Hello,

We run a small laboratory that tests cameras, antennas and seekers. We need a floor-standing two-axis tracking servo turntable, elevation over azimuth, for motion tests. You would build about twelve a year, each to order for one laboratory, so mechanics must be able to set up and service it on site.

The payload weighs up to 150 kg and is balanced within 10 mm of the elevation axis. It sits in a clear 600 mm opening, looks out of one side and is wired from the other. Our adapters bolt on with M8 screws on a 625 mm circle: in each quarter at 18, 32.5, 45, 57.5 and 77.5° from the elevation axis. Payloads swing within 450 mm of that axis. They need 24 V at 5 A and a data line, and no cable may hang outside the machine.

Azimuth must turn ±280° at 10°/s, and elevation ±90° from level at 5°/s. Both must track smoothly down to 1 arc second per second and point within 5 arc seconds after calibration. If power fails, the payload must not swing down. Both axes need a mechanical lock for transport.

The elevation axis should lie 900 to 1,100 mm above the floor, for loading by hand. Nothing on the empty machine may sweep beyond a 700 mm radius. Our goods lift limits the mass to 600 kg. The floor has four M20 anchors on a 566 mm square. The hall is dusty and sometimes hosed nearby: IP54. The controls stand in a separate cabinet on 220 V, 2 kW at most.

We take it that you have the usual machine builder's shop, with welding, sheet-metal work, printing, milling, turning and grinding, and suppliers for forgings, castings, mouldings, gears, heat treatment, painting and catalogue drive parts.

Regards,
Test laboratory manager

## Design

**What the payload asks of each axis**

At 10 mm out of balance, 150 kg gives 150 × 9.81 × 0.010 = 14.7 N m about the elevation axis, all the time. Azimuth is vertical and carries no such torque. It must accelerate about 240 kg of yoke, ring and spindle (estimated) at a 0.35 m radius of gyration, plus the payload at 0.2 m: about 35 kg m². Reaching 10°/s in half a second takes 35 × 0.35 = 12 N m.

A 500 N push at the elevation axis, 855 mm above the middle of the azimuth bearing, tips it with 430 N m. A runaway into the azimuth stop is the hardest blow.

**Holding the payload at its centre of gravity**

| Choice | Taken | Rejected, and why |
|---|---|---|
| Payload mount | open ring | A plate puts the payload beside the axis: 200 mm off is 294 N m |
| Support | U-shaped yoke, two arms | One arm carries 210 kg at 449 mm: 925 N m of bending that tilts the axis |
| Drive | torque motors, 1:1 | Gears: 0.01 mm of backlash at 150 mm radius is 14 arc seconds |
| Azimuth wiring | coiled flat band | A slip ring allows endless turning, which isn't asked, and puts brushes in the encoder lines. A bundle in the spindle would twist 560° in about 0.3 m |

The elevation axis stands at 1,005 mm and the crossbeam's top at 471. That leaves 534 mm in the middle and about 528 at the payload's sides, where the beam curves up into the arms.

**Azimuth: one bearing, one cartridge**

One preloaded crossed roller bearing, 250 × 330 × 30, takes weight and tipping and leaves the middle open for cables. It gets no press fit, which would add to its preload; the journal is 0.02 under the bore.

The bearing seat is 420 mm across and the motor's ledge above it is open to only 350. So the pedestal splits at 205 mm: the cartridge goes in first, then the upper section, then the motor.

The motor gives 60 N m rated and 120 peak. I allow 15 N m for bearing, seal and band, to be measured; with 12 N m for acceleration that is 27.

**Stopping after more than one turn**

A fixed stop can't allow 560° of travel. The yoke's bumper therefore picks up a dog on a loose ring and pushes it until the ring's pin ends its own 115° each way. The hard stop comes at 283°, and the limit switches act from about 281°.

The bumper gives 14 mm, about 40 J at 6 kN. At 10°/s the axis holds only ½ × 35 × 0.175² = 0.5 J. A blow that uses up the bumper brakes the yoke directly, but its 6 kN also push sideways, 154 mm above the bearing's middle: 0.92 kN m of tipping. The twelve M12 yoke screws get 50 N m each, about 21 kN, because their heads bear on cast aluminium. Friction then carries 12 × 21 × 0.15 = 38 kN sideways.

**Elevation: fixed on the right, free on the left**

If the yoke warms 10 K more than the ring, 0.82 m between bearings grows about 0.18 mm. Two angular contact bearings locate the right trunnion; the left one has a deep groove bearing whose outer ring can slide.

The left side also carries motor and brake. The motor's 25 N m rated compares with 14.7 N m of imbalance plus friction. The spring-applied brake holds 60 N m without power. The encoder is on the right. Limit switches act at 92° and polyurethane buffers at about 93.5°.

**Pieces, materials and processes**

At twelve a year, patterns for the large castings are used again and again; everything else is made without moulds or dies.

| Pieces | Material | Process | What it asks of the shape |
|---|---|---|---|
| Pedestal sections, bearing seat | cast iron | sand cast, milled, ground | 14 mm pedestal walls, ribs, bosses under screws |
| Yoke, payload ring | aluminium A356 | sand cast, milled, ground | in the yoke 12 mm walls, and openings that let the cores out |
| Spindle, trunnions | 42CrMo4 | turned, ground | steps that fall toward the end where parts go on |
| Housings, encoder shaft, spacers | C45 | turned; fits ground | round sections |
| Output flange | S355 | cut from plate, milled, ground | flat faces |
| Dog, strikers, bracket, stow bodies | C45 | milled | plain blocks |
| Drum, lid, cap | aluminium 6061 | turned, drilled, milled | round, stepped sections |
| Bumper, buffers | TPU | milled | flat blocks, metal seats for screws |
| Wrap tray and drum | acetal | milled, turned | smooth floor for the band |
| Covers, gaskets, flexures | aluminium, rubber or foam, spring steel | mostly laser cut | flat outlines |

Yoke and ring hold at least 31 litres of metal (18 in the yoke's skin alone, 13 in the ring). In iron they would weigh at least 31 × 4.5 = 140 kg more, and 490 kg would become 630 or more.

The yoke's four bores, housing seats and underside are ground in one holding, so that the two axes meet square. The housings have 0.02 play; set opposite ways, they tilt the axis by 0.02 / 824, or 5 arc seconds. That error stays constant and goes into the calibration map.

**Bought parts**

Motors, brake, bearings, lock nuts, angle encoders, seals, switches, connectors and fasteners come from catalogues. Each encoder's body hangs on a spring-steel flexure, which stops it turning but lets it follow its own bearing.

**Wiring two moving joints**

Six cables lie side by side in a band 8 × 36 mm and 3 m long, coiled in a tray under the spindle. It has room for 3.1 to 5.6 turns; the travel uses 3.4 to 5. Sockets on top of the spindle let the yoke's leads unplug under a hatch. The payload lead makes a two-turn spiral between the motor and its lid and passes through the left trunnion. Its plug stays outside the 600 mm opening. Leads to the connector plate and the arm's circuit board have loops, so that their covers come away for wiring.

**Assembly and service**

1. Build bearing, spindle, seat and encoder as a cartridge; bolt it into the lower pedestal.
2. Fit the band from below, then upper section, stator and rotor.
3. Fit cover ring, seal and dog; bolt on the yoke through the hatch.
4. Hold the ring between the arms; insert trunnions, housings and bearings from outside.
5. Add brake, drum and motor on the left, encoder and cap on the right.
6. Plug in the leads, close the covers, balance, tune and calibrate.

Both rotors reach their pilots before the magnets reach the stator, and have jacking threads.

**Check against the request**

| Target | Verdict |
|---|---|
| 150 kg, 10 mm off balance | met if friction stays under 10 N m: 14.7 N m against 25 rated |
| ±280° and ±90° | met: stops at 283° and about 93.5° |
| 10 and 5°/s | motors rated for it; to be tested loaded |
| 1 arc second/s, 5 arc seconds | to be tested after calibration; 1 K between the arms alone tilts the axis by about 3 arc seconds, so the heat of motor and brake must be worked out |
| 600 mm opening, M8 on 625 | met: bore 600, all five angles in each quarter |
| View one way, wiring the other | both faces are open, but the payload's cable must cross 12.5 mm of rim inside the opening: a notch there must be drawn |
| 450 mm payload swing | met: 528 at the tightest place |
| Axis at 900–1,100 mm | met: 1,005 |
| 700 mm sweep | met: 623, at the edge of the motor's lid |
| 600 kg | 490 estimated; first machine to be weighed |
| M20 anchors on 566 | met: 22 mm holes |
| Payload supply, no outside cable | met: 5 A in a circuit rated 50 V, 6 A; cores to be sized for the voltage drop |
| Holding without power, locks | met: 60 N m brake against 14.7, a bolt on each axis |
| IP54 | to be tested |
| 220 V, 2 kW | not shown: the motors' ratings add up to 310 V × 9 A = 2.8 kW; their real draw must be worked out and the amplifiers limited to suit, then tested with the cabinet |
| Service on site | through hatch and covers; for the band, open until the stand is drawn |

Weak spots, open where something must still be drawn, worked out, tested or asked:

- The elevation buffers catch a balanced payload at tracking speed or a push by hand, not a full runaway. Nor does the azimuth bumper catch one that brings more than its 40 J: from stop to stop, 9.9 rad at peak torque less friction, it could bring (120 − 15) × 9.9, or about 1,000 J. Both axes therefore have encoders, and amplifiers in the cabinet, rated for safe speed monitoring. It cuts the torque and closes the elevation brake when azimuth passes 15°/s or elevation 8°/s, or an encoder fails. If that takes 0.1 s at peak torque, azimuth reaches 35°/s and brings ½ × 35 × 0.61² = 6.5 J. What reaches the elevation buffers before the brake closes must be compared with what they can take, then tested, also with the ring empty, when it speeds up fastest. If it is too much, that amplifier's peak torque must come down.
- The elevation lock acts at less than 27.5 mm radius, so it is set and drawn while the brake holds. Alone against 14.7 N m it bears at most 14.7 / 0.0135, or 1.1 kN.
- The felt rings at the trunnions only wipe, and the seals of the bearings behind them don't touch the inner rings. If water passes in the IP54 test, lip seals must take the felts' place.
- Changing the band means lifting the machine, and the mechanic works from below, where 490 kg mustn't hang from a hoist. Each machine is therefore to come with a welded steel stand, 700 mm high, which travels separately; it isn't in the model yet. Its top bolts to the machine's four anchor holes and its feet to the floor's four anchors; its posts, of 80 mm square tube, stand clear of the bottom cover. The payload comes off first. A 500 N push at the elevation axis, then 1,705 mm up, tips with 850 N m; the weight alone holds against it with 490 × 9.81 × 0.283 = 1,360 N m, and the anchors add to that.
- Azimuth has no brake and coasts when power fails: from 10°/s by 0.5 / 15 rad, about 2°, if friction is the 15 N m allowed. The laboratory is to be asked whether that will do.

design.py (build123d, millimetres) builds the pieces and their assembly, and ends with product, the parts list, where each made piece names the folder of its shop programs. Its other words: bodies: what moves as one, the first standing still; joins: how the copies of a body hold; joints: a tree, each at 0 in the pose drawn; after: joints that move first; holds_by: the pair that keeps a setting, or hand, or load; stops: copies that meet at the end of a range; followers: pushed along until they touch; cables: drawn only; order: each copy with the way it comes from, and how far; show: about six seconds of the product at work; pushed: stays until it is moved on; carries: the load of its use; yearly: how many are made in a year; spec: the ratings, loads, sizes and flows of such a product; drives: what moves each axis; tools: tool points with their payload. Part 1 of 4:

FILE: design.py
"""Two-axis tracking servo turntable: elevation over azimuth, both axes driven directly by frameless torque motors."""
import functools
import math
from collections import namedtuple

from build123d import *


# ------------------------------------------------------------------ axes
AXIS_Z = 1005                    # floor to elevation axis
TILT = 48
AZIMUTH_TRAVEL, ELEVATION_TRAVEL = 280, 90
PILOT_FIT, PRESS_FIT, SLIP_FIT = 0.1, 0.02, 0.02   # off a spigot, on a bearing journal, off a hub's seat
REGISTER_FIT = 0.02              # off the ground spigots that set the elevation axis and the azimuth encoder
WELL_FIT = 0.05                  # off the large ground spigots in the pedestal, which centre bearing and stator
PIN_PRESS, SEAL_PRESS = 0.03, 0.3   # interference of a pressed pin, and of a shaft seal's rubber shell
SLOT_RUN = 1                     # of two dowels far apart or in a jig-drilled piece, one stands in a slot that points at the other
DOWEL_PLAY = 0.05                # round a dowel beside a spigot or close to its twin, in the piece that is put on
EDGE_BREAK = 0.5                 # on cut edges that a hand meets
NIP = 0.3                        # left open under a clamp, so that it bears on what it holds
FOAM_T, FOAM_GAP, RUBBER_T, RUBBER_GAP = 3, 2, 2, 1.7   # gaskets as cut, and as squeezed

# ------------------------------------------------------------------ pedestal
PED, PED_FLAT, PED_CORNER_R = 660, 350, 3
FOOT_T, FOOT_R, ANCHOR_PITCH, ANCHOR_D = 26, 15, 566, 22
SEAM_Z, DECK_Z, SEAM_BREAK = 205, 280, 1
EYE_Z, PLUG_Z, EYE_SINK = 172, 242, 18   # M16 lifting holes in the diagonal faces
EYE_THREAD, EYE_BOSS = 27, 44
PLATE_W, PLATE_H, PLATE_T, PLATE_Z = 100, 60, 1, 150   # nameplate
PED_WALL, PED_FLANGE, DECK_T, RIB_T, CAST_R, RIB_R = 14, 20, 14, 12, 5, 3
RIB_ANGLES = [turn + a for turn in (0, 90, 180, 270) for a in (28, 62)]
WELL_D, WELL_WALL, LEDGE_Z, LEDGE_T, SEAT_PILOT = 430, 18, 145, 25, 372   # well for the bearing seat
PED_PCD, PED_BOSS_D, PED_BOLTS, PED_DOWEL_ANGLE = 472, 40, 8, 22.5
FLOOR_D, FLOOR_T, FLOOR_RECESS, FLOOR_PCD, FLOOR_REBATE_D = 470, 4, 5, 450, 462   # bottom cover
MOTOR_LEDGE_D, MOTOR_LEDGE_T, MOTOR_WALL = 350, 20, 24
DUCT_ANGLE, DUCT_R, DUCT_D, DUCT_DEPTH, DUCT_BOSS_D = 165, 250, 24, 45, 58   # way of the azimuth motor's lead
STOW_DUCT_X, STOW_DUCT_D = -285, 12
PANEL_W, PANEL_H, PANEL_T, PANEL_R, PANEL_Z = 236, 126, 10, 3, 100   # connector plate
PANEL_LAND, PANEL_FRAME, PANEL_WINDOW_R = 18, 28, 8
SOCKET_COLUMNS, SOCKET_ROWS, EARTH_X, PANEL_BOARD_X = (-65, -20, 25), (22, -22), -92, 70
EARTH_Z, EARTH_Y, EARTH_PAD, EARTH_PAD_H = 133, 10, 18, 2   # bare pad for the pedestal's two earth screws
EARTH_LUG_T, EARTH_LUG_L, WASHER_T, YOKE_EARTH_ANGLE = 1, 20, 0.7, 75
GREASE_Y, GREASE_Z, GREASE_PIPE_D = 23, 151, 8   # from a nipple on the right flat to the groove of the azimuth bearing

# ------------------------------------------------------------------ azimuth axis
AZ_BEARING, AZ_BEARING_Z = (250, 330, 30), 135   # crossed roller bearing: bore, outside, width
AZ_JOURNAL = AZ_BEARING[0] - SLIP_FIT   # g5: the bearing comes preloaded, and takes no press fit
SEAT_D, SEAT_FLANGE, SEAT_SKIRT, SEAT_PCD, SEAT_LIP_D = 420, 20 - NIP, 33, 400, 312
CLAMP_D, CLAMP_T, CLAMP_PCD, INNER_CLAMP_D, INNER_CLAMP_T, INNER_CLAMP_PCD = 376, 9.5, 352, 270, 12, 226
AZ_STATOR, AZ_STATOR_PCD = (322, 400, 40), 382
AZ_ROTOR, AZ_ROTOR_PCD, AZ_ROTOR_Z, AZ_ROTOR_HUB = (220, 320, 34), 246, 208, 20
AZ_ROTOR_GUIDE = 54              # its pilot, which takes the rotor 17 before the magnets reach the stator
AZ_ENCODER, AZ_ENCODER_PCD, AZ_NUT, ENCODER_THREAD = (100, 200, 40), 180, (100, 130, 18), 11
AZ_SHAFT_BORE, AZ_SHAFT_SPIGOT, SHAFT_LIP_D, SHAFT_LIP_T = 80, 10, 56, 8
FLEXURE_T, FLEXURE_EAR, FLEXURE_GAP, FLEXURE_R = 1.5, 16, 2, 0.8   # stator couplings of both encoders
AZ_FLEXURE = ((160, 196), 288, (312, 368), 3, 80)   # bore and outside of its hub, flats of its ring, bore and outside of its rim; width of its straps, length of the inner ones
AZ_SEAL = (200, 230, 15)
SPINDLE_SHOULDER, SPINDLE_BORE, SPINDLE_REGISTER, SPINDLE_PILOT, SPINDLE_NOSE = 272, 96, 200, 120, 8
YOKE_PCD, SPINDLE_DOWEL_ANGLE, SPINDLE_FUNNEL = 156, 15, (45, 95)
COVER_D, COVER_T, COVER_PCD = 544, 8, 524
COVER_HUB_D, COVER_HUB_T, COVER_SPIGOT, RIB_IN, RIB_OUT, RIB_TOP, RIB_PLAY = 382, 9.5, 10, 284, 300, 20, 2   # labyrinth
NECK_D, NECK_T = 400, 19.5       # output flange, ground from 20 plate
NECK_PCD, NECK_ANGLES, NECK_GROOVE = 340, [turn + a for turn in (0, 180) for a in (-34, -12, 12, 34)], 5
DOG_IN, DOG_OUT, DOG_W, DOG_H = 208, 315, 30, 16
DOG_RING_T, DOG_TAB, DOG_TAB_W, DOG_PIN_R, DOG_PIN_D, DOG_PIN_L, DOG_GROOVE, DOG_TRAVEL = 6, 255, (36, 150), 176, 20, 12, 7, 115
TURN_ANGLE, AZ_LIMIT_ANGLE, AZ_LIMIT_R = DOG_TRAVEL - 2, AZIMUTH_TRAVEL + 3.5, 128   # switches under the dog's pin, and under a target on the yoke
BRACKET_X, BRACKET_T, BRACKET_W, BUMPER_T, BUMPER_W, BUMPER_H = 274, 14, 56, 34, 90, 24   # striker under the yoke
TONGUE_L, TONGUE_W, TONGUE_R = 18, 26, 6.5   # of the bracket, inside the bumper, which it backs both ways
LUG_IN, LUG_OUT, LUG_W, LUG_H = 322, 358, 60, 22   # stow lug under the yoke

# ------------------------------------------------------------------ yoke; heights from its underside
BEAM_Z, BEAM_H, YOKE_DEPTH, EDGE_R = 316, 155, 260, 3
ARM_IN, ARM_OUT = 381, 517
AXIS_H = AXIS_Z - BEAM_Z
HEEL, KNEE_OUT, KNEE_IN, THROAT = (404, 0, 85), (ARM_OUT, 250, 60), (ARM_IN, 283, 60), (304, BEAM_H, 50)   # x, z, radius
ARM_X = (ARM_IN + ARM_OUT) / 2
PORT_H, PORT_COVER_D, PORT_COVER_T, PORT_PCD, LIFT_H, LIFT_SINK = 402, 86, 4, 73, 304, 13.5
HATCH_D, HATCH_T, HATCH_PCD = 210, 4, 196
PORT_D, PORT_BOSS, PORT_SCREW_BOSS, HATCH_OPENING, HATCH_REBATE_D = 60, 8, 16, 180, 205
YOKE_WALL, YOKE_FLOOR, YOKE_RIB_T, YOKE_RIB_X, RIB_WINDOW = 12, 30, 10, 205, (130, 64)
HEAD_INNER_WALL, HEAD_OUTER_WALL, NOSE_D, BARREL_D = 30, 20, 160, 196

# ------------------------------------------------------------------ elevation axis; stations from the centre of the machine
RING_AF, RING_BORE, RING_H = 705, 600, 145
RING_U = RING_AF / 2
POCKET_W, POCKET_H, POCKET_DEPTH, POCKET_TAPER, POCKET_R, POCKET_HOLE = 254, 110, 22, 8, 8, 60
POCKET_ANGLES = (45, 90, 135, 225, 270, 315)
PAD_W, PAD_H, TRIM_PITCH, TRIM_ROW = 220, 4, 100, 65
PAYLOAD_PCD, PAYLOAD_ANGLES = 625, (18, 32.5, 57.5, 77.5)
CORNER_PCD, CORNER_SPREAD = 690, 2.2
TRUNNION_D, TRUNNION_U, COLLAR_U = 140, 371, 372
SIDE_HOLE, SIDE_HOLE_U = 120, 322   # cored from the bore toward each trunnion
CHAMBER_W, CHAMBER_H, CHAMBER_U, CHAMBER_WALL = 284, 96, 328, 20
TRUNNION_PILOT, TRUNNION_SPIGOT, TRUNNION_PCD, TRUNNION_BORE = 100, 12, 120, 40
PLUG_WELL_D, PAYLOAD_SOCKET_U = 64, 380   # the payload's plug and the bend of its cable stay outside the ring's bore
EL_BEARING, PAIR_U, FLOAT_U, SPACER_L, EL_NUT = (90, 140, 24), 390, 392, 12, (90, 120, 16)
PAIR_END = PAIR_U + 2 * EL_BEARING[2] + SPACER_L
STEP_U, STEP_PCD, HOUSING_BORE, RETAINER_D, RETAINER_T = 452, 156, 172, 168, 8
FELT, FELT_U = (99.6, 112, 5), 376   # soaked in oil, it only wipes its track
FLANGE_D, FLANGE_T, FLANGE_STEP_D, FLANGE_STEP = 256, 14, 260, 5
FLANGE_U = ARM_OUT + FLANGE_T
HEAD_PCD, COVER_PILOT, COVER_PILOT_H, LEAD_D = 220, 200, 3, 16   # the holes for the payload lead pass its M12 plug
WINDOW_U, WINDOW_D = 481, 25   # cable window of the bearing housing
DRUM_D, DRUM_L, LID_T, CAP_D, CAP_L = 240, 71, 10, 236, 21
DRUM_WEB, DRUM_NOTCH, CAP_WALL = (4, 14), 28, 10
EL_STATOR, EL_STATOR_PCD = (150, 200, 36), 186
EL_ROTOR, EL_ROTOR_PCD, EL_ROTOR_WEB, MOTOR_END_U = (70, 148, 30), 55, 8, 565
EL_ROTOR_HUB = 45                # takes the trunnion 14 before the magnets reach the stator
STATOR_U = FLANGE_U + DRUM_WEB[1]
BRAKE, BRAKE_HUB, BRAKE_HUB_U = (75, 140, 40), (100, 60), 440
KEY, KEY_DEPTH = (20, 12, 56), 7.5   # DIN 6885 key and seat for a shaft of 75
CIRCLIP, CIRCLIP_GROOVE_W, CIRCLIP_LAND = (72, 86, 2.5), 2.65, 8   # DIN 471 for a shaft of 75
EL_ENCODER, EL_ENCODER_PCD, ENCODER_U, ENCODER_NUT, EL_SEAL = (60, 130, 36), 96, 474, (60, 80, 11), (55, 68, 8)
EL_FLEXURE, EL_FLEXURE_PCD, PILLAR_D = ((82, 106), 156, (174, 198), 2, 50), 186, 10
PILLAR_L = FLANGE_U + COVER_PILOT_H - (ENCODER_U + EL_ENCODER[2] - 1)
HUB_D, HUB_END_U = EL_SEAL[0], 578   # the right trunnion's end, which stands out of the cap and takes the stow bolt
BUFFER_T, BUFFER_IN, BUFFER_SPAN = 20, 74, 40
BUFFER_SCREW, BUFFER_GRIP, BUMPER_SCREW, BUMPER_GRIP = 10, 12, 6, 10   # threads and shoulders of their screws, which seat on metal
UPPER_BUFFER, LOWER_BUFFER = (134, 120, 98), (-108, 101, 89)   # angle from the rear, outer radius, radius of its screws
STRIKER_ANGLE, STRIKER_IN, STRIKER_OUT, STRIKER_W, STRIKER_H = 13, 76, 114, 20, 27
LIMIT_R, LIMIT_ANGLES, LIMIT_PROUD = 102, (110.5, -84.5), 0.5   # the striker trips these switches 2 degrees past the travel

# ------------------------------------------------------------------ stow bolts, switches, boards, cable wraps, connectors
STOW_W, STOW_L, STOW_H, STOW_GAP_Y, STOW_GAP, STOW_TOP_Z = 42, 80, 30, -33, 6, 289
BOLT_D, BOLT_TIP_Y, BOLT_HEEL_Y, BOLT_STROKE, BOLT_KNOB_Y, BOLT_SLOT = 14, -4, -58, 20, -47, 6.5
COLLAR_D, COLLAR_SEAT = 12, 2    # the thumb screw's collar sinks into a seat at the top of its slot, and locks the bolt there
STOW_SWITCH_Y, STOW_SWITCH_GAP = -55, 0.6   # the heel leaves the switch before the tip reaches its hole
STOW_R = HUB_D / 2 + 2
SWITCH_L, LONG_SWITCH_L = 22, 50   # M8 x 1 inductive switches; the long ones stand out behind the head's inner wall, and are turned there
SWITCH_LEAD_D, SWITCH_LEAD_R, LEAD_CLIP_ANGLES = 3, 172, (100, 140, 180, 220, 260)   # clips under the cover ring keep its switches' leads, in pairs, off the rotor
BOARD_D, BOARD_T, BOARD_PCD, BOARD_SPACER, PLUG_H = 56, 1.6, 46, 6, 7
BOARD_PLUGS = {"limit plus": (-10, 13), "stow": (0, 13), "limit minus": (10, 13), "trunk": (0, -20), "turn plus": (-20, 1), "turn minus": (20, 1)}
BAND = {"payload": 8, "motor": 8, "encoder": 6, "interlock": 5, "earth": 5, "brake": 4}   # cables of the flat band, which stands on edge, from below
BAND_T, BAND_H, BAND_BEND, BAND_SWEEP = max(BAND.values()), sum(BAND.values()), 26, 118
# The band is a clock spring, 3 m long: 3.1 turns against the tray's wall and 5.6 on the drum, of which the travel between the stops takes 3.4 to 5.
WRAP_IN, WRAP_OUT, WRAP_LAPS, WRAP_EXIT = 120, 340, 5, 240   # drum and wall; laps from the product's x to the drum's; where the band leaves
TRAY_D, TRAY_HOLE, TRAY_FLOOR, TRAY_PCD = 420, WRAP_IN + 4, 6, 380
STRAP, STRAP_Y, STRAP_PITCH = (36, 16, 4), 88, 24   # clamps the band in the tray
BAND_SQUEEZE = 1.5               # off the band's height, under strap and keeper
WRAP_BORE, WRAP_SPIGOT, WRAP_PCD, KEEPER_T, KEEPER_PCD = 50, 3, 68, 4, 96
GUIDE_D, GUIDE_T, GUIDE_PCD, GUIDE_SOCKET_PCD, GUIDE_HOLE = 118, 10, 108, 64, 14   # socket plate on the spindle
COIL_STEPS, COIL_TURN, COIL_RISE, COIL_FOOT_Z = 6, 66, 25, 85   # slack of the leads under the socket plate
SLACK_X, SLACK_Y = -225, {"payload": 115, "motor": 115, "encoder": 45, "interlock": 45, "brake": 105}   # where the band's cables turn back behind the connector plate
# The payload lead lies under the lid in a spiral, 0.9 m long, with room for 1.5 to 2.3 turns, of which the travel between the stops takes 1.65 to 2.2.
LOOP_IN, LOOP_OUT, LOOP_LAPS, LOOP_CLIP_ANGLE = 52, 88, 2, 262
LOOP_DISC, LOOP_SPACER, CLIP_W, CLIP_REACH, CLIP_FOOT, BUSH_L = (40, 172, 3), 10, 10, 11, 2, 20
Connector = namedtuple("Connector", "shell key what")   # no two circuits have the same shell and key, so no plug fits another's socket
CONNECTORS = {"Azimuth motor": Connector(23, 0, "M23 power, 6-pole, 630 V 20 A"), "Elevation motor": Connector(23, 80, "M23 power, 8-pole, 630 V 20 A"),
              "Azimuth encoder": Connector(17, 0, "M17 signal, 12-pole, key 0, 60 V"), "Elevation encoder": Connector(17, 120, "M17 signal, 12-pole, key 120, 60 V"),
              "Interlock": Connector(12, 0, "M12 A-coded, 12-pole, 30 V"), "Payload": Connector(12, 180, "M12 Y-coded, 50 V 6 A and data"),
              "Motor": Connector(15, 0, "M15 power, 9-pole, 630 V 14 A"), "Brake": Connector(12, 45, "M12 T-coded, 63 V 12 A"),
              "Encoder": Connector(12, 90, "M12 A-coded, 8-pole, 30 V"), "Board": Connector(12, 135, "M12 B-coded, 5-pole, 60 V")}
CONNECTORS["Lead"] = CONNECTORS["Payload"]   # the same circuit, under the hatch
PANEL_SOCKETS = ("Azimuth motor", "Azimuth encoder", "Interlock", "Elevation motor", "Payload", "Elevation encoder")
GUIDE_SOCKETS = ("Encoder", "Motor", "Lead", "Board", "Brake")
SOCKET_THREAD, SOCKET_BACK, SOCKET_NECK, SOCKET_MOUTH, PLUG_TOP = 20, 18, 5, 16, 47   # all have an M20 x 1.5 shank

# ------------------------------------------------------------------ fasteners and holes
Metric = namedtuple("Metric", "pitch core clear counterbore head key")
METRIC = {3: Metric(0.5, 2.5, 3.4, 6.5, 5.5, 2.5), 4: Metric(0.7, 3.3, 4.5, 8, 7, 3), 5: Metric(0.8, 4.2, 5.5, 10, 8.5, 4),
          6: Metric(1, 5, 6.6, 11, 10, 5), 8: Metric(1.25, 6.8, 9, 15, 13, 6), 10: Metric(1.5, 8.5, 11, 18, 16, 8),
          12: Metric(1.75, 10.2, 13.5, 20, 18, 10), 16: Metric(2, 14, 17.5, 26, 24, 14)}
BUTTON = {4: (7.6, 2.2, 2.5), 5: (9.5, 2.75, 3), 6: (10.5, 3.3, 4)}   # ISO 7380: head, height, key
Shouldered = namedtuple("Shouldered", "d thread head height key")
SHOULDERED = {6: Shouldered(8, 11, 13, 5.5, 4), 10: Shouldered(12, 16, 18, 9, 6)}   # ISO 7379, by its thread
SHEAR_PIN, SHEAR_PIN_L = 8, 20   # ISO 8734, in the azimuth stop and the elevation stow lock
SUNK_HEAD = 2.24                 # ISO 10642 head, in diameters
UP, DOWN = (0, 0, 1), (0, 0, -1)
Holes = namedtuple("Holes", "spots way d depth through tap pitch thread bore bore_depth sink reamed flat", defaults=(0,) * 9)
DowelSlot = namedtuple("DowelSlot", "spot way width depth")   # it lies along x


def drilled(d, spots, depth, way=DOWN, **more):
    return Holes(spots, way, d, depth, **{"through": True, **more})


def tapped(m, spots, thread, way=DOWN, through=False, pitch=None):
    """Blind holes are drilled three pitches deeper than their thread."""
    core, pitch = (m - pitch, pitch) if pitch else (METRIC[m].core, METRIC[m].pitch)
    return Holes(spots, way, core, thread if through else thread + math.ceil(3 * pitch), through, m, pitch, thread)


def with_lead_in(*patterns):
    """Tapped holes that stay open are countersunk, so that their mouths don't cut."""
    return [h._replace(sink=h.tap + 2 * EDGE_BREAK) for h in patterns]


def clearance(m, spots, depth, way=DOWN, counterbore=0, sunk=False):
    return drilled(METRIC[m].clear, spots, depth, way, bore=METRIC[m].counterbore if counterbore else 0, bore_depth=counterbore,
                   sink=SUNK_HEAD * m if sunk else 0)


def reamed(d, spots, depth, way=DOWN, through=False):
    return Holes(spots, way, d, depth, through, sink=round(d) + 0.8, reamed=True)


def shouldered(m, spots, depth, grip):
    """Holes of a soft block, which the heads of its shoulder screws press a little."""
    return drilled(SHOULDERED[m].d + 0.2, raised(spots, depth), depth, bore=SHOULDERED[m].head + 1, bore_depth=depth - grip - NIP)


def polar(radius, angle, z=0):
    return radius * math.cos(math.radians(angle)), radius * math.sin(math.radians(angle)), z


def at_angles(angles, diameter, z=0):
    return [polar(diameter / 2, a, z) for a in angles]


def bolt_circle(count, diameter, z=0, start=0):
    return at_angles([start + 360 * k / count for k in range(count)], diameter, z)


def raised(spots, z):
    return [(x, y, z) for x, y, *_ in spots]


def on(plane, holes):
    """Holes that were laid out on a plane, in the coordinates of the piece."""
    way = plane.from_local_coords(holes.way) - plane.origin
    return holes._replace(spots=[tuple(plane.from_local_coords(s)) for s in holes.spots], way=tuple(way))


def drill(patterns):
    """Sinks patterns of holes into the part that is being built; threads stand at their major diameter."""
    for h in patterns:
        depth = h.depth + 0.5 * h.through
        with Locations(*[Plane(spot, z_dir=-Vector(h.way)) for spot in h.spots]):
            if h.tap and h.through:
                Hole(h.tap / 2, depth)
            elif h.tap:
                CounterBoreHole(h.d / 2, h.tap / 2, h.thread, depth)
                if h.sink:
                    CounterSinkHole(h.tap / 2, h.sink / 2, h.thread, 90)
            elif h.bore:
                CounterBoreHole(h.d / 2, h.bore / 2, h.bore_depth, depth)
                if h.sink:
                    CounterSinkHole(h.bore / 2, h.sink / 2, h.bore_depth, 90)
            elif h.sink:
                CounterSinkHole(h.d / 2, h.sink / 2, depth, 90)
            else:
                Hole(h.d / 2, depth)


def dowel_slot(slot):
    """Sinks a slot with its lead-in into the part that is being built."""
    mouth = Plane(slot.spot, x_dir=(1, 0, 0), z_dir=-Vector(slot.way))
    for width, depth, taper in ((slot.width, slot.depth, 0), (slot.width + 2 * EDGE_BREAK, EDGE_BREAK, 45)):
        with BuildSketch(mouth) as sketch:
            SlotCenterToCenter(SLOT_RUN, width)
        extrude(sketch.sketch, -depth, taper=taper, mode=Mode.SUBTRACT)


def chamfered(profile):
    """A turned section, given as (diameter, z) or (diameter, z, chamfer), as plain (radius, z) corners."""
    corners, points = [Vector(p[0] / 2, p[1]) for p in profile], []
    for k, (corner, given) in enumerate(zip(corners, profile)):
        neighbours = corners[k - 1], corners[(k + 1) % len(corners)]
        points += [corner + (n - corner).normalized() * given[2] for n in neighbours] if len(given) > 2 else [corner]
    return [(p.X, p.Y) for p in points]


def half_section(profile):
    with BuildSketch(Plane.XZ) as sketch:
        with BuildLine():
            Polyline(chamfered(profile), close=True)
        make_face()
    return sketch.sketch


def ring_profile(bore, outside, width, edge=0.5):
    return [(bore, 0, edge), (outside, 0, edge), (outside, width, edge), (bore, width, edge)]


def outline(corners, plane=Plane.XY):
    """A sketch from (x, y, corner radius)."""
    with BuildSketch(plane) as sketch:
        with BuildLine():
            Polyline([c[:2] for c in corners], close=True)
        make_face()
        for x, y, radius in corners:
            if radius:
                fillet(sketch.vertices().sort_by_distance((x, y, 0))[0], radius)
    return sketch.sketch


def ridges(core):
    """The sharp outside edges of a core, which are the inside corners of its casting."""
    sides = {}
    for face in core.faces():
        for edge in face.edges():
            sides.setdefault(edge, []).append(face.normal_at(edge @ 0.5))
    return [e for e, n in sides.items() if n[0].get_angle(n[-1]) > 5 and n[0].cross(n[-1]).dot(e % 0.5) > 0]


def octagon(across, flat, radius=0):
    a, b = across / 2, flat / 2
    return [(x, y, radius) for x, y in ((a, -b), (a, b), (b, a), (-b, a), (-a, b), (-a, -b), (-b, -a), (b, -a))]


def upright(distance, angle, z=0):
    """An upright plane that faces outward at an angle round the azimuth axis; its y is up."""
    return Plane(polar(distance, angle, z), x_dir=polar(1, angle + 90), z_dir=polar(1, angle))


def head(side, station, height=AXIS_Z):
    """A plane square to the elevation axis, facing outward on the right (1) or left (-1)."""
    return upright(station, 90 - 90 * side, height)


def about_axis(station, facing, angle, height=0):
    """A plane square to the elevation axis, its x at an angle from the rear toward the top."""
    return Plane((station, 0, height), x_dir=(0, *polar(1, angle)[:2]), z_dir=(facing, 0, 0))


BOTH = (1, -1)
DIAGONALS = (45, 135, 225, 315)
DIAGONAL_R = (PED + PED_FLAT) / 2 / math.sqrt(2)
ORIGIN = [(0, 0, 0)]
ON_BASE = (Align.CENTER, Align.CENTER, Align.MIN)
UNDER = (Align.CENTER, Align.CENTER, Align.MAX)

# ------------------------------------------------------------------ bolt patterns that two pieces share
PED_BOLT_SPOTS, PED_DOWEL_SPOTS = bolt_circle(PED_BOLTS, PED_PCD), at_angles([PED_DOWEL_ANGLE], PED_PCD)
SEAT_SPOTS, CLAMP_SPOTS, INNER_CLAMP_SPOTS = bolt_circle(12, SEAT_PCD, start=15), bolt_circle(12, CLAMP_PCD), bolt_circle(12, INNER_CLAMP_PCD)
AZ_FLEXURE_SPOTS, AZ_ENCODER_SPOTS = bolt_circle(6, CLAMP_PCD), bolt_circle(4, AZ_ENCODER_PCD, start=45)
AZ_STATOR_SPOTS, AZ_ROTOR_SPOTS, AZ_JACK_SPOTS = bolt_circle(12, AZ_STATOR_PCD), bolt_circle(12, AZ_ROTOR_PCD), bolt_circle(3, AZ_ROTOR_PCD, start=15)
COVER_SPOTS, FLOOR_SPOTS, YOKE_SPOTS = bolt_circle(8, COVER_PCD), bolt_circle(8, FLOOR_PCD), bolt_circle(12, YOKE_PCD)
NECK_SPOTS, NECK_DOWEL_SPOTS, SPINDLE_DOWEL_SPOTS = at_angles(NECK_ANGLES, NECK_PCD), bolt_circle(2, NECK_PCD), at_angles([SPINDLE_DOWEL_ANGLE], YOKE_PCD)
ANCHOR_SPOTS = [(x * ANCHOR_PITCH / 2, y * ANCHOR_PITCH / 2, 0) for x in BOTH for y in BOTH]
PANEL_SPOTS = [(k * (PANEL_W - PANEL_LAND) / 6, y * (PANEL_H - PANEL_LAND) / 2, 0) for k in (-3, -1, 1, 3) for y in BOTH]
SOCKET_SPOTS = [(x, y, 0) for y in SOCKET_ROWS for x in SOCKET_COLUMNS]
BOARD_SPOTS, GUIDE_SPOTS = bolt_circle(3, BOARD_PCD, start=90), bolt_circle(3, GUIDE_PCD, start=90)
GUIDE_SOCKET_SPOTS = bolt_circle(len(GUIDE_SOCKETS), GUIDE_SOCKET_PCD, start=36)
WRAP_SPOTS, KEEPER_SPOTS, TRAY_SPOTS = bolt_circle(4, WRAP_PCD, start=45), bolt_circle(3, KEEPER_PCD, start=60), bolt_circle(4, TRAY_PCD, start=45)
STRAP_SPOTS, EARTH_SPOTS, YOKE_EARTH_SPOTS = [(x * STRAP_PITCH / 2, 0, 0) for x in BOTH], [(x * EARTH_Y, 0, 0) for x in BOTH], at_angles([YOKE_EARTH_ANGLE], YOKE_PCD)
DOG_SPOTS, DOG_SHEAR_SPOTS = [(-DOG_TAB + 24, 0, 0)], [(-DOG_TAB + 39, 0, 0), (-DOG_TAB + 9, 0, 0)]
TURN_SWITCH_SPOTS = at_angles([180 + s * TURN_ANGLE for s in BOTH], 2 * DOG_PIN_R)
AZ_LIMIT_SPOTS, TARGET_SPOTS = at_angles([s * AZ_LIMIT_ANGLE for s in BOTH], 2 * AZ_LIMIT_R), at_angles([0], 2 * AZ_LIMIT_R)
LEAD_CLIP_SPOTS = at_angles(LEAD_CLIP_ANGLES, 2 * (SWITCH_LEAD_R - CLIP_REACH))
BRACKET_SPOTS, BRACKET_SHEAR_SPOTS = ([(BRACKET_X + BRACKET_T / 2, s * y, 0) for s in BOTH] for y in (21, 9))
LUG_SPOTS = [(-LUG_IN - 12, y * 20, 0) for y in BOTH]
STOW_SPOTS, STOW_SHEAR_SPOTS = ([(x * 14, y, 0) for x in BOTH for y in rows] for rows in ((-19, -64), (-9,)))
PORT_SPOTS, HATCH_SPOTS = bolt_circle(4, PORT_PCD), bolt_circle(6, HATCH_PCD)
HEAD_SPOTS, DRUM_SPOTS, STEP_SPOTS = bolt_circle(8, HEAD_PCD, start=22.5), bolt_circle(6, HEAD_PCD), bolt_circle(6, STEP_PCD)
LEAD_SPOTS = at_angles([270], HEAD_PCD)
TRUNNION_SPOTS, TRUNNION_DOWEL_SPOTS = bolt_circle(8, TRUNNION_PCD, start=22.5), at_angles([0], TRUNNION_PCD)
EL_STATOR_SPOTS, EL_ROTOR_SPOTS, EL_JACK_SPOTS = bolt_circle(8, EL_STATOR_PCD, start=22.5), bolt_circle(6, EL_ROTOR_PCD), bolt_circle(3, EL_ROTOR_PCD, start=30)
EL_ENCODER_SPOTS, EL_FLEXURE_SPOTS = bolt_circle(4, EL_ENCODER_PCD, start=45), bolt_circle(4, EL_FLEXURE_PCD, start=45)
CLIP_SPOTS = [polar(LOOP_IN - CLIP_REACH, LOOP_CLIP_ANGLE)]
STRIKER_SPOTS = [(STRIKER_IN + 10, 0, 0), (STRIKER_OUT - 10, 0, 0)]


def buffer_spots(buffer):
    return at_angles((-BUFFER_SPAN / 4, BUFFER_SPAN / 4), 2 * buffer[2])


def stow_holes(plane, wall):
    """Where a stow bolt and its switch screw on."""
    screws = tapped(5, STOW_SPOTS, CAP_WALL, through=wall == CAP_WALL)
    return [on(plane, screws._replace(depth=min(wall, 12))), on(plane, tapped(8, [(0, STOW_SWITCH_Y, 0)], wall, through=True, pitch=1))]


# ================================================================== pedestal
PED_OUTLINE = octagon(PED, PED_FLAT, PED_CORNER_R)
PED_INSIDE = octagon(PED - 2 * PED_WALL, PED_FLAT - 2 * PED_WALL * math.tan(math.pi / 8), 15)
PANEL_PLANE = upright(PED / 2, 180, PANEL_Z)
EARTH_PLANE = upright(WELL_D / 2 + WELL_WALL + EARTH_PAD_H, 180, EARTH_Z)
GREASE_PLANE = upright(PED / 2, 0, GREASE_Z).shift_origin((PED / 2, GREASE_Y, GREASE_Z))
PANEL_SEAT, FLOOR_SEAT = PANEL_T + RUBBER_GAP, FLOOR_RECESS + FOAM_GAP
WELL = [(0, 0), (FLOOR_D + 2, 0), (FLOOR_D, 1), (FLOOR_D, FLOOR_RECESS), (FLOOR_REBATE_D, FLOOR_RECESS), (FLOOR_REBATE_D, FLOOR_SEAT), (WELL_D, FLOOR_SEAT),
        (WELL_D, PED_FLANGE + CAST_R), (SEAT_PILOT, PED_FLANGE + CAST_R), (SEAT_PILOT, LEDGE_Z, 1), (WELL_D, LEDGE_Z), (WELL_D, SEAM_Z - 1), (WELL_D + 2, SEAM_Z),
        (0, SEAM_Z)]
LOWER_HOLES = {
    "floor": tapped(5, raised(FLOOR_SPOTS, FLOOR_SEAT), PED_FLANGE - FLOOR_SEAT, UP, through=True),
    "seat": tapped(10, raised(SEAT_SPOTS, LEDGE_Z), LEDGE_T, through=True),
    "upper section": tapped(12, raised(PED_BOLT_SPOTS, SEAM_Z), 24),
    "dowel": reamed(10, raised(PED_DOWEL_SPOTS, SEAM_Z), 15),   # a push fit, which grey iron bears; the dowel is shut in
    "motor lead": drilled(DUCT_D, [polar(DUCT_R, DUCT_ANGLE, SEAM_Z)], PED_FLANGE + CAST_R),
    "stow lead": drilled(STOW_DUCT_D, [(STOW_DUCT_X, 0, SEAM_Z)], PED_FLANGE),
    "anchor": drilled(ANCHOR_D, raised(ANCHOR_SPOTS, FOOT_T), FOOT_T, sink=ANCHOR_D + 2 * EDGE_BREAK),
    "connector plate": on(PANEL_PLANE, tapped(5, raised(PANEL_SPOTS, -PANEL_SEAT), 10)),
    "earth": on(EARTH_PLANE, tapped(6, EARTH_SPOTS, 13)),
    "grease pipe": on(GREASE_PLANE, drilled(GREASE_PIPE_D + 1, ORIGIN, (PED - WELL_D) / 2 + 3)),
    **{f"eye {a}": on(upright(DIAGONAL_R, a, EYE_Z), tapped(16, ORIGIN, EYE_THREAD)._replace(sink=EYE_SINK)) for a in DIAGONALS}}


@functools.cache
def lower_room():
    """The cored hollow of the lower pedestal, between its ribs and bosses"""
    with BuildPart() as room:
        extrude(outline(PED_INSIDE, Plane.XY.offset(PED_FLANGE)), SEAM_Z - 2 * PED_FLANGE)
        with Locations((0, 0, LEDGE_Z - LEDGE_T)):
            Cylinder(WELL_D / 2 + WELL_WALL, SEAM_Z, align=ON_BASE, mode=Mode.SUBTRACT)
        fillet(room.edges().filter_by(lambda e: e.bounding_box().size.Z < 0.01), CAST_R)
        with BuildSketch():
            with Locations(*[Rot(0, 0, a) * Pos(WELL_D / 2 + 80, 0) for a in RIB_ANGLES]):
                RectangleRounded(156, RIB_T, CAST_R)
        extrude(amount=SEAM_Z, mode=Mode.SUBTRACT)
        with Locations(*raised(PED_BOLT_SPOTS + PED_DOWEL_SPOTS, SEAM_Z)):
            Cylinder(PED_BOSS_D / 2, 40, align=UNDER, mode=Mode.SUBTRACT)
        with Locations(*[upright(DIAGONAL_R, a, EYE_Z) for a in DIAGONALS]):
            Cylinder(PED_BOSS_D / 2, EYE_BOSS, align=UNDER, mode=Mode.SUBTRACT)
        with BuildSketch(PANEL_PLANE):
            RectangleRounded(PANEL_W + 16, PANEL_H + 16, 2 * PANEL_WINDOW_R)
        extrude(amount=-PANEL_FRAME, mode=Mode.SUBTRACT)
        fillet(ridges(room.part), RIB_R)
    return room.part


def panel_opening(beyond=0, stock=0):
    """The cored recess and window for the connector plate."""
    with BuildPart() as opening:
        with BuildSketch(PANEL_PLANE.offset(-EDGE_BREAK)) as recess:
            RectangleRounded(PANEL_W + 3, PANEL_H + 3, PANEL_R + 1.5)
        extrude(amount=stock + EDGE_BREAK - PANEL_SEAT)
        extrude(recess.sketch, EDGE_BREAK + beyond, taper=-45)
        with BuildSketch(PANEL_PLANE):
            RectangleRounded(PANEL_W - 2 * PANEL_LAND, PANEL_H - 2 * PANEL_LAND, PANEL_WINDOW_R)
        extrude(amount=-PANEL_FRAME - 2)
    return opening.part


def earth_pad(stock=0):
    """Ground flat and left unpainted"""
    with BuildPart() as pad:
        with BuildSketch(EARTH_PLANE.offset(stock)):
            SlotCenterToCenter(2 * EARTH_Y, EARTH_PAD)
        extrude(amount=-WELL_WALL / 2)
    return pad.part


def make_lower_pedestal():
    with BuildPart() as part:
        with BuildSketch():
            RectangleRounded(PED, PED, FOOT_R)
        extrude(amount=FOOT_T)
        chamfer(part.edges().group_by(Axis.Z)[0] + part.edges().group_by(Axis.Z)[-1], EDGE_BREAK)
        extrude(outline(PED_OUTLINE, Plane.XY.offset(EDGE_BREAK)), SEAM_Z - EDGE_BREAK)
        chamfer(part.edges().group_by(Axis.Z)[-1], SEAM_BREAK)
        add(lower_room(), mode=Mode.SUBTRACT)
        add(panel_opening(), mode=Mode.SUBTRACT)
        add(earth_pad())
        revolve(half_section(WELL), Axis.Z, mode=Mode.SUBTRACT)
        drill(LOWER_HOLES.values())
    return part.part


UPPER_H = DECK_Z - SEAM_Z
UPPER_CBORE = 30
AZ_STOW_PLANE = upright(PED / 2, 180, STOW_TOP_Z)
MOTOR_WELL = [(0, -MOTOR_LEDGE_T), (MOTOR_LEDGE_D, -MOTOR_LEDGE_T), (MOTOR_LEDGE_D, 0), (AZ_STATOR[1], 0), (AZ_STATOR[1], UPPER_H - 1),
              (AZ_STATOR[1] + 2, UPPER_H), (0, UPPER_H)]
UPPER_HOLES = {
    "bolts": clearance(12, raised(PED_BOLT_SPOTS, UPPER_H), UPPER_H, counterbore=UPPER_CBORE),
    "dowel": reamed(10 + 2 * DOWEL_PLAY, PED_DOWEL_SPOTS, 18, UP),
    "cover": tapped(5, raised(COVER_SPOTS, UPPER_H), DECK_T, through=True),
    "stator": tapped(6, AZ_STATOR_SPOTS, MOTOR_LEDGE_T, through=True),
    "motor lead": drilled(DUCT_D, [polar(DUCT_R, DUCT_ANGLE, UPPER_H)], UPPER_H),
    **dict(zip(("stow body", "stow switch"), stow_holes(upright(PED / 2, 180, STOW_TOP_Z - SEAM_Z), PED_WALL))),
    **{f"plug {a}": on(upright(DIAGONAL_R, a, PLUG_Z - SEAM_Z), tapped(16, ORIGIN, EYE_THREAD)) for a in DIAGONALS}}


@functools.cache
def upper_room():
    """The cored gallery under the deck, round the motor's wall and the bosses"""
    with BuildPart() as room:
        with BuildSketch() as plan:
            add(outline(PED_INSIDE))
            with PolarLocations(DIAGONAL_R, 4, start_angle=45):
                RectangleRounded(2 * EYE_BOSS, PED_BOSS_D, 2 * CAST_R, mode=Mode.SUBTRACT)
            fillet(plan.vertices(Select.LAST).filter_by(lambda v: Vector(v).length > DIAGONAL_R - PED_WALL), CAST_R + 1)
            Circle(AZ_STATOR[1] / 2 + MOTOR_WALL, mode=Mode.SUBTRACT)
            with Locations(*PED_BOLT_SPOTS, *PED_DOWEL_SPOTS):
                Circle(PED_BOSS_D / 2, mode=Mode.SUBTRACT)
            with Locations(polar(DUCT_R - 10, DUCT_ANGLE)):
                Circle(DUCT_BOSS_D / 2, mode=Mode.SUBTRACT)
            fillet(plan.face().inner_wires()[0].vertices().filter_by(lambda v: abs(Vector(v).length - AZ_STATOR[1] / 2 - MOTOR_WALL) < 0.01), CAST_R + 1)
        extrude(amount=UPPER_H - DECK_T)
        fillet(room.edges().group_by(Axis.Z)[-1], CAST_R)
    return room.part


def make_upper_pedestal():
    with BuildPart() as part:
        extrude(outline(PED_OUTLINE), UPPER_H)
        chamfer(part.edges().group_by(Axis.Z)[0] + part.edges().group_by(Axis.Z)[-1], SEAM_BREAK)
        add(upper_room(), mode=Mode.SUBTRACT)
        revolve(half_section([(0, 0), (0, -MOTOR_LEDGE_T), (WELL_D - WELL_FIT, -MOTOR_LEDGE_T, 1), (WELL_D - WELL_FIT, 0)]), Axis.Z)
        revolve(half_section(MOTOR_WELL), Axis.Z, mode=Mode.SUBTRACT)
        with BuildSketch(Plane.XY.offset(UPPER_H)):
            SlotCenterPoint(polar(DUCT_R - 35, DUCT_ANGLE)[:2], polar(DUCT_R, DUCT_ANGLE)[:2], DUCT_D)
        extrude(amount=-DUCT_DEPTH, mode=Mode.SUBTRACT)
        drill(UPPER_HOLES.values())
    return part.part


def make_nameplate():
    with BuildPart() as part:
        with BuildSketch():
            RectangleRounded(PLATE_W, PLATE_H, 1)
        extrude(amount=PLATE_T)
    return part.part


def make_flat_ring(bore, outside, thickness, holes=()):
    with BuildPart() as part:
        with BuildSketch():
            Circle(outside / 2)
            if bore:
                Circle(bore / 2, mode=Mode.SUBTRACT)
        extrude(amount=thickness)
        drill(holes)
    return part.part


TRAY_TURN = WRAP_EXIT - 180
FLOOR_HOLES = {"screws": clearance(5, FLOOR_SPOTS, FLOOR_T, UP, sunk=True),
               "tray": on(Plane.XY.rotated((0, 0, TRAY_TURN)), clearance(5, TRAY_SPOTS, FLOOR_T, UP, sunk=True))}


def make_bottom_cover():
    return make_flat_ring(0, FLOOR_D - 2, FLOOR_T, FLOOR_HOLES.values())


def make_bottom_gasket():
    return make_flat_ring(WELL_D + 2, FLOOR_REBATE_D - 2, FOAM_T, [clearance(5, FLOOR_SPOTS, FOAM_T, UP)])


PANEL_HOLES = {"screws": clearance(5, PANEL_SPOTS, PANEL_T, sunk=True),
               "sockets": tapped(SOCKET_THREAD, SOCKET_SPOTS, PANEL_T, through=True, pitch=1.5),
               "earth": tapped(6, [(EARTH_X, 0, 0)], PANEL_T, through=True),
               "board": tapped(3, [(x + PANEL_BOARD_X, y, -PANEL_T) for x, y, _ in BOARD_SPOTS], 6, UP)}


def make_connector_plate():
    with BuildPart() as part:
        with BuildSketch():
            RectangleRounded(PANEL_W, PANEL_H, PANEL_R)
        extrude(amount=-PANEL_T)
        drill(PANEL_HOLES.values())
    return part.part


def make_connector_gasket():
    with BuildPart() as part:
        with BuildSketch():
            RectangleRounded(PANEL_W, PANEL_H, PANEL_R)
            RectangleRounded(PANEL_W - 2 * PANEL_LAND, PANEL_H - 2 * PANEL_LAND, PANEL_WINDOW_R, mode=Mode.SUBTRACT)
        extrude(amount=RUBBER_T)
        drill([clearance(5, PANEL_SPOTS, RUBBER_T, UP)])
    return part.part


# ================================================================== azimuth axis
SEAT_PROFILE = [(SEAT_LIP_D, -SEAT_SKIRT), (SEAT_PILOT - WELL_FIT, -SEAT_SKIRT, 1), (SEAT_PILOT - WELL_FIT, 0), (SEAT_D, 0), (SEAT_D, SEAT_FLANGE),
                (AZ_BEARING[1], SEAT_FLANGE, 1), (AZ_BEARING[1], AZ_BEARING_Z - LEDGE_Z), (SEAT_LIP_D, AZ_BEARING_Z - LEDGE_Z)]
SEAT_HOLES = {"flange": clearance(10, raised(SEAT_SPOTS, SEAT_FLANGE), SEAT_FLANGE),
              "clamp": tapped(8, raised(CLAMP_SPOTS, SEAT_FLANGE), 18)._replace(depth=SEAT_FLANGE + SEAT_SKIRT),
              "flexure": tapped(8, raised(AZ_FLEXURE_SPOTS, -SEAT_SKIRT), 15, UP),
              "grease": tapped(6, [(SEAT_D / 2, GREASE_Y, GREASE_Z - LEDGE_Z)], 13, (-1, 0, 0))._replace(depth=(SEAT_D - AZ_BEARING[1]) / 2 + 4)}


def make_turned(profile, holes=()):
    with BuildPart() as part:
        revolve(half_section(profile), Axis.Z)
        drill(holes)
    return part.part


def make_bearing_seat():
    return make_turned(SEAT_PROFILE, SEAT_HOLES.values())


CLAMP_HOLES = [clearance(8, raised(CLAMP_SPOTS, CLAMP_T), CLAMP_T)]


def make_clamp_ring():
    return make_flat_ring(SEAT_LIP_D, CLAMP_D, CLAMP_T, CLAMP_HOLES)


NECK_Z = BEAM_Z - NECK_T
SPINDLE_ROTOR, SPINDLE_FACE, SPINDLE_TOP = AZ_ROTOR_Z - AZ_BEARING_Z, NECK_Z - AZ_BEARING_Z, BEAM_Z + SPINDLE_NOSE - AZ_BEARING_Z
SPINDLE_PROFILE = [
    (SPINDLE_REGISTER, NIP, 1), (AZ_JOURNAL, NIP, 1), (AZ_JOURNAL, AZ_BEARING[2]), (SPINDLE_SHOULDER, AZ_BEARING[2], 1),
    (SPINDLE_SHOULDER, SPINDLE_ROTOR, 1), (AZ_ROTOR[0] - PILOT_FIT, SPINDLE_ROTOR), (AZ_ROTOR[0] - PILOT_FIT, SPINDLE_ROTOR + AZ_ROTOR_GUIDE, 1),
    (AZ_SEAL[0], SPINDLE_ROTOR + AZ_ROTOR_GUIDE), (AZ_SEAL[0], SPINDLE_FACE - 4), (AZ_SEAL[0] - 3, SPINDLE_FACE), (SPINDLE_PILOT - PILOT_FIT, SPINDLE_FACE),
    (SPINDLE_PILOT - PILOT_FIT, SPINDLE_TOP, 1), (SPINDLE_BORE, SPINDLE_TOP, 1), (SPINDLE_BORE, SPINDLE_FUNNEL[1]), (SPINDLE_REGISTER, SPINDLE_FUNNEL[0])]
SPINDLE_HOLES = [tapped(8, raised(INNER_CLAMP_SPOTS, NIP), 16, UP), tapped(8, raised(AZ_ROTOR_SPOTS, SPINDLE_ROTOR), 18), tapped(12, raised(YOKE_SPOTS, SPINDLE_FACE), 24),
                 reamed(8 - PIN_PRESS, raised(SPINDLE_DOWEL_SPOTS, SPINDLE_FACE), 12), tapped(5, raised(GUIDE_SPOTS, SPINDLE_TOP), 12)]


def make_spindle():
    return make_turned(SPINDLE_PROFILE, SPINDLE_HOLES)


def nut_thread(seat, d, end, way):
    """A bearing seat's relief groove and the thread of its lock nut, which bears at end; way is 1 or -1 along the axis."""
    return [(seat, end - 2 * way), (d - 4, end - 2 * way), (d - 4, end + 2 * way), (d, end + 2 * way)]


AZ_ENCODER_Z = LEDGE_Z - SEAT_SKIRT - FLEXURE_T
SHAFT_SHOULDER = AZ_ENCODER_Z - AZ_BEARING_Z
SHAFT_NUT = SHAFT_SHOULDER - AZ_ENCODER[2]
SHAFT_END = SHAFT_NUT - AZ_NUT[2] - 2
SHAFT_PROFILE = [
    (AZ_SHAFT_BORE, AZ_SHAFT_SPIGOT, 1), (SPINDLE_REGISTER - REGISTER_FIT, AZ_SHAFT_SPIGOT, 1), (SPINDLE_REGISTER - REGISTER_FIT, 0), (INNER_CLAMP_D, 0, 1),
    (INNER_CLAMP_D, -INNER_CLAMP_T, 1), (AZ_ENCODER[0] + 12, -INNER_CLAMP_T), (AZ_ENCODER[0] + 12, SHAFT_SHOULDER, 0.5), (AZ_ENCODER[0] - SLIP_FIT, SHAFT_SHOULDER),
    *nut_thread(AZ_ENCODER[0] - SLIP_FIT, AZ_NUT[0], SHAFT_NUT, -1), (AZ_NUT[0], SHAFT_END, 1.5),
    (SHAFT_LIP_D, SHAFT_END, 0.5), (SHAFT_LIP_D, SHAFT_END + SHAFT_LIP_T, 0.5), (AZ_SHAFT_BORE, SHAFT_END + SHAFT_LIP_T)]

SHAFT_HOLES = [clearance(8, INNER_CLAMP_SPOTS, INNER_CLAMP_T), clearance(5, raised(WRAP_SPOTS, SHAFT_END), SHAFT_LIP_T, UP)]


def make_encoder_shaft():
    return make_turned(SHAFT_PROFILE, SHAFT_HOLES)


def make_flexure(size, holes):
    """Two straps carry the ring in the rim, and two across them the hub in the ring: the encoder's body can't turn, but follows its own bearing every other way.
    The ring fills the room between hub and rim, so that the straps' pull doesn't bend it oval."""
    hub, flats, rim, strap, inner_length = size
    inner_edge, outer_edge = hub[1] / 2 + FLEXURE_GAP, flats / 2 + FLEXURE_GAP
    outer_length = 2 * math.sqrt((rim[0] / 2) ** 2 - outer_edge ** 2)
    with BuildPart() as part:
        with BuildSketch() as ring:
            Circle(rim[0] / 2 - FLEXURE_GAP)
            Rectangle(flats, flats, mode=Mode.INTERSECT)
            Circle(inner_edge, mode=Mode.SUBTRACT)
            Rectangle(inner_length, 2 * (inner_edge + strap + FLEXURE_GAP), mode=Mode.SUBTRACT)
        with BuildSketch() as sketch:
            for bore, outside in (rim, hub):
                Circle(outside / 2)
                Circle(bore / 2, mode=Mode.SUBTRACT)
            add(ring.sketch)
            for edge, length, angle in ((inner_edge, inner_length, 90), (outer_edge, outer_length, 0)):
                with PolarLocations(edge, 2, angle):
                    Rectangle(strap, length + 2, align=(Align.MIN, Align.CENTER))
                    Rectangle(2 * FLEXURE_GAP, FLEXURE_EAR, align=(Align.MAX, Align.CENTER))
            fillet(sketch.edges().filter_by(GeomType.LINE).vertices(), FLEXURE_R)
        extrude(sketch.sketch, FLEXURE_T)
        drill(holes)
    return part.part


def make_azimuth_flexure():
    """Clamps under the bearing seat and on the encoder"""
    return make_flexure(AZ_FLEXURE, [clearance(8, AZ_FLEXURE_SPOTS, FLEXURE_T, UP), clearance(5, AZ_ENCODER_SPOTS, FLEXURE_T, UP)])


SEAL_TOP = AZ_SEAL[2] - COVER_SPIGOT
COVER_PROFILE = [
    (AZ_SEAL[1], -COVER_SPIGOT, 1), (AZ_STATOR[1] - PILOT_FIT, -COVER_SPIGOT, 1), (AZ_STATOR[1] - PILOT_FIT, 0), (COVER_D, 0), (COVER_D, COVER_T, 1),
    (COVER_HUB_D, COVER_T), (COVER_HUB_D, COVER_HUB_T), (RIB_OUT, COVER_HUB_T), (RIB_OUT, RIB_TOP, 1), (RIB_IN, RIB_TOP), (RIB_IN, COVER_HUB_T),
    (AZ_SEAL[0] + 2, COVER_HUB_T), (AZ_SEAL[0] + 2, SEAL_TOP), (AZ_SEAL[1], SEAL_TOP)]
COVER_HOLES = [clearance(5, raised(COVER_SPOTS, COVER_T), COVER_T),
               tapped(8, raised(TURN_SWITCH_SPOTS, -COVER_SPIGOT), COVER_SPIGOT + COVER_HUB_T - DOG_GROOVE, UP, through=True, pitch=1),
               tapped(8, raised(AZ_LIMIT_SPOTS, -COVER_SPIGOT), COVER_SPIGOT + COVER_HUB_T, UP, through=True, pitch=1),
               tapped(4, raised(LEAD_CLIP_SPOTS, -COVER_SPIGOT), 8, UP)]
GROOVE_W = DOG_PIN_D + 2
GROOVE_END = DOG_TRAVEL - math.degrees((GROOVE_W - DOG_PIN_D) / 2 / DOG_PIN_R)


def make_cover_ring():
    with BuildPart() as part:
        revolve(half_section(COVER_PROFILE), Axis.Z)
        with BuildSketch(Plane.XY.offset(COVER_HUB_T)):   # the dog's pin runs in this groove and stops at its ends
            with BuildLine(mode=Mode.PRIVATE) as track:
                CenterArc((0, 0), DOG_PIN_R, 180 - GROOVE_END, 2 * GROOVE_END)
            SlotArc(track.wire(), GROOVE_W)
        extrude(amount=-DOG_GROOVE, mode=Mode.SUBTRACT)
        drill(COVER_HOLES)
    return part.part


DOG_RING_BORE = RIB_OUT + 0.6
DOG_RING_HOLES = [reamed(DOG_PIN_D, [(-DOG_PIN_R, 0, DOG_RING_T)], DOG_RING_T, through=True), tapped(8, raised(DOG_SPOTS, DOG_RING_T), DOG_RING_T, through=True),
                  reamed(SHEAR_PIN - PIN_PRESS, raised(DOG_SHEAR_SPOTS, DOG_RING_T), DOG_RING_T, through=True)]
DOG_PIN_PROFILE = [(0, 0), (DOG_PIN_D + PIN_PRESS, 0, 0.5), (DOG_PIN_D + PIN_PRESS, DOG_PIN_L, 0.5), (0, DOG_PIN_L)]


def make_dog_ring():
    """Slides on the greased cover ring; its lost motion lets the yoke turn more than once between hard stops"""
    with BuildPart() as part:
        with BuildSketch() as sketch:
            Circle(COVER_HUB_D / 2)
            tip, root = DOG_TAB_W
            Polygon((-DOG_TAB, tip / 2), (-DOG_TAB, -tip / 2), (-RIB_OUT / 2, -root / 2), (-RIB_OUT / 2, root / 2), align=None)
            fillet(sketch.vertices().filter_by(lambda v: -DOG_IN < v.X < 0), 15)
            Circle(DOG_RING_BORE / 2, mode=Mode.SUBTRACT)
        extrude(amount=DOG_RING_T)
        drill(DOG_RING_HOLES)
    return part.part


def make_dog_pin():
    return make_turned(DOG_PIN_PROFILE)


def make_block(x0, x1, width, height, holes, radius=2, slot=None):
    with BuildPart() as part:
        with BuildSketch():
            with Locations(((x0 + x1) / 2, 0)):
                RectangleRounded(x1 - x0, width, radius)
        extrude(amount=height)
        drill(holes)
        if slot:
            dowel_slot(slot)
    return part.part


DOG_HOLES = [clearance(8, raised(DOG_SPOTS, DOG_H), DOG_H, counterbore=9.5), reamed(SHEAR_PIN, DOG_SHEAR_SPOTS[1:], DOG_H, UP, through=True)]   # the pins take the blow
DOG_SLOT = DowelSlot(DOG_SHEAR_SPOTS[0], UP, SHEAR_PIN + SLIP_FIT, DOG_H)   # square to the blow


def make_dog():
    return make_block(-DOG_OUT, -DOG_IN, DOG_W, DOG_H, DOG_HOLES, slot=DOG_SLOT)


NECK_CBORE = 10.5
NECK_PROFILE = [(SPINDLE_PILOT, 0, 1), (RIB_IN - RIB_PLAY, 0), (RIB_IN - RIB_PLAY, NECK_GROOVE), (RIB_OUT + RIB_PLAY, NECK_GROOVE), (RIB_OUT + RIB_PLAY, 0),
                (NECK_D, 0, 1), (NECK_D, NECK_T, 1), (SPINDLE_PILOT, NECK_T, 1)]
NECK_HOLES = {"spindle": clearance(12, YOKE_SPOTS, NECK_T, UP), "yoke": clearance(10, NECK_SPOTS, NECK_T, UP, counterbore=NECK_CBORE),
              "yoke dowel": reamed(10, raised(NECK_DOWEL_SPOTS[:1], NECK_T), NECK_T, through=True), "spindle dowel": reamed(8, SPINDLE_DOWEL_SPOTS, NECK_T, UP, through=True),
              "target": tapped(6, TARGET_SPOTS, 12, UP)}
NECK_SLOT = DowelSlot(raised(NECK_DOWEL_SPOTS, NECK_T)[1], DOWN, 10 + SLIP_FIT, 16)


def make_output_flange():
    with BuildPart() as part:
        revolve(half_section(NECK_PROFILE), Axis.Z)
        drill(NECK_HOLES.values())
        dowel_slot(NECK_SLOT)
    return part.part


BUMPER_X = BRACKET_X + BRACKET_T
BUMPER_PLANE = upright(BUMPER_X + TONGUE_L, 0, -BUMPER_H / 2)
TONGUE = [(BUMPER_X + along, side * TONGUE_W / 2, TONGUE_R) for along, side in ((0, -1), (TONGUE_L, -1), (TONGUE_L, 1), (0, 1))]
BRACKET_OUTLINE = [(BUMPER_X, BRACKET_W / 2, 1), (BRACKET_X, BRACKET_W / 2, 1), (BRACKET_X, -BRACKET_W / 2, 1), (BUMPER_X, -BRACKET_W / 2, 1), *TONGUE]
BUMPER_OUTLINE = [*TONGUE[::-1], (BUMPER_X, -BUMPER_W / 2, 2), (BUMPER_X + BUMPER_T, -BUMPER_W / 2, 2), (BUMPER_X + BUMPER_T, BUMPER_W / 2, 2), (BUMPER_X, BUMPER_W / 2, 2)]
BRACKET_HOLES = [clearance(6, raised(BRACKET_SPOTS, -BUMPER_H), BUMPER_H, UP, counterbore=7), reamed(SHEAR_PIN + DOWEL_PLAY, BRACKET_SHEAR_SPOTS, SHEAR_PIN_L / 2 + 1),
                 on(BUMPER_PLANE, tapped(BUMPER_SCREW, ORIGIN, 13))]
BUMPER_HOLES = [on(BUMPER_PLANE, shouldered(BUMPER_SCREW, ORIGIN, BUMPER_T - TONGUE_L, BUMPER_GRIP))]
LUG_HOLES = [clearance(8, raised(LUG_SPOTS, -LUG_H), LUG_H, UP, counterbore=9),
             drilled(BOLT_D + 0.2, [(-PED / 2 - STOW_H / 2, 0, -LUG_H)], LUG_H, UP, sink=BOLT_D + 2)]


def make_hanging(corners, holes):
    with BuildPart() as part:
        extrude(outline(corners), BUMPER_H, dir=DOWN)
        drill(holes)
    return part.part


def make_bumper_bracket():
    return make_hanging(BRACKET_OUTLINE, BRACKET_HOLES)


def make_bumper():
    """Gives 14 mm, or some 40 J at 6 kN, before the dog meets the bracket."""
    return make_hanging(BUMPER_OUTLINE, BUMPER_HOLES)


def make_stow_lug():
    return make_block(-LUG_OUT, -LUG_IN, LUG_W, -LUG_H, LUG_HOLES, 4)


GUIDE_HOLES = [clearance(5, raised(GUIDE_SPOTS, GUIDE_T), GUIDE_T), tapped(SOCKET_THREAD, raised(GUIDE_SOCKET_SPOTS, GUIDE_T), GUIDE_T, through=True, pitch=1.5)]


def make_cable_guide():
    """Carries the sockets in which the band ends, under the hatch; the earth wire passes its middle"""
    return make_flat_ring(GUIDE_HOLE, GUIDE_D, GUIDE_T, GUIDE_HOLES)


BAND_Z, BAND_SLOT = FLOOR_RECESS + TRAY_FLOOR, BAND_H - BAND_SQUEEZE   # strap and keeper squeeze the band in its slots
TRAY_H, CHANNEL_X = TRAY_FLOOR + BAND_SLOT, (BAND_T - WRAP_OUT) / 2
TRAY_PROFILE = [(TRAY_HOLE, 0), (TRAY_D, 0, 1), (TRAY_D, TRAY_H), (WRAP_OUT, TRAY_H), (WRAP_OUT, TRAY_FLOOR), (TRAY_HOLE, TRAY_FLOOR, 1)]
TRAY_MOUTH = (CHANNEL_X + BAND_T / 2 + BAND_BEND, STRAP_Y - STRAP[1] / 2)   # centre of the round over which the band leaves its channel
TRAY_HOLES = [tapped(5, TRAY_SPOTS, 18, UP), tapped(5, [(CHANNEL_X + x, STRAP_Y, TRAY_H) for x, _, _ in STRAP_SPOTS], 14)]
STRAP_HOLES = [clearance(5, STRAP_SPOTS, STRAP[2], UP)]


def make_wrap_tray():
    """The band slides on its floor and opens against its wall; it leaves by a channel in that wall, and is clamped there"""
    with BuildPart() as part:
        revolve(half_section(TRAY_PROFILE), Axis.Z)
        with BuildSketch(Plane.XY.offset(TRAY_FLOOR)):
            with Locations((-WRAP_OUT / 2, 0)):
                Rectangle(BAND_T, TRAY_D / 2, align=Align.MIN)
                Rectangle(BAND_T + BAND_BEND, TRAY_MOUTH[1], align=Align.MIN)
            with Locations(TRAY_MOUTH):
                Circle(BAND_BEND, mode=Mode.SUBTRACT)
        extrude(amount=BAND_SLOT, mode=Mode.SUBTRACT)
        drill(TRAY_HOLES)
    return part.part


def make_band_strap():
    return make_block(-STRAP[0] / 2, STRAP[0] / 2, *STRAP[1:], STRAP_HOLES)


WRAP_H = AZ_BEARING_Z + SHAFT_END - BAND_Z
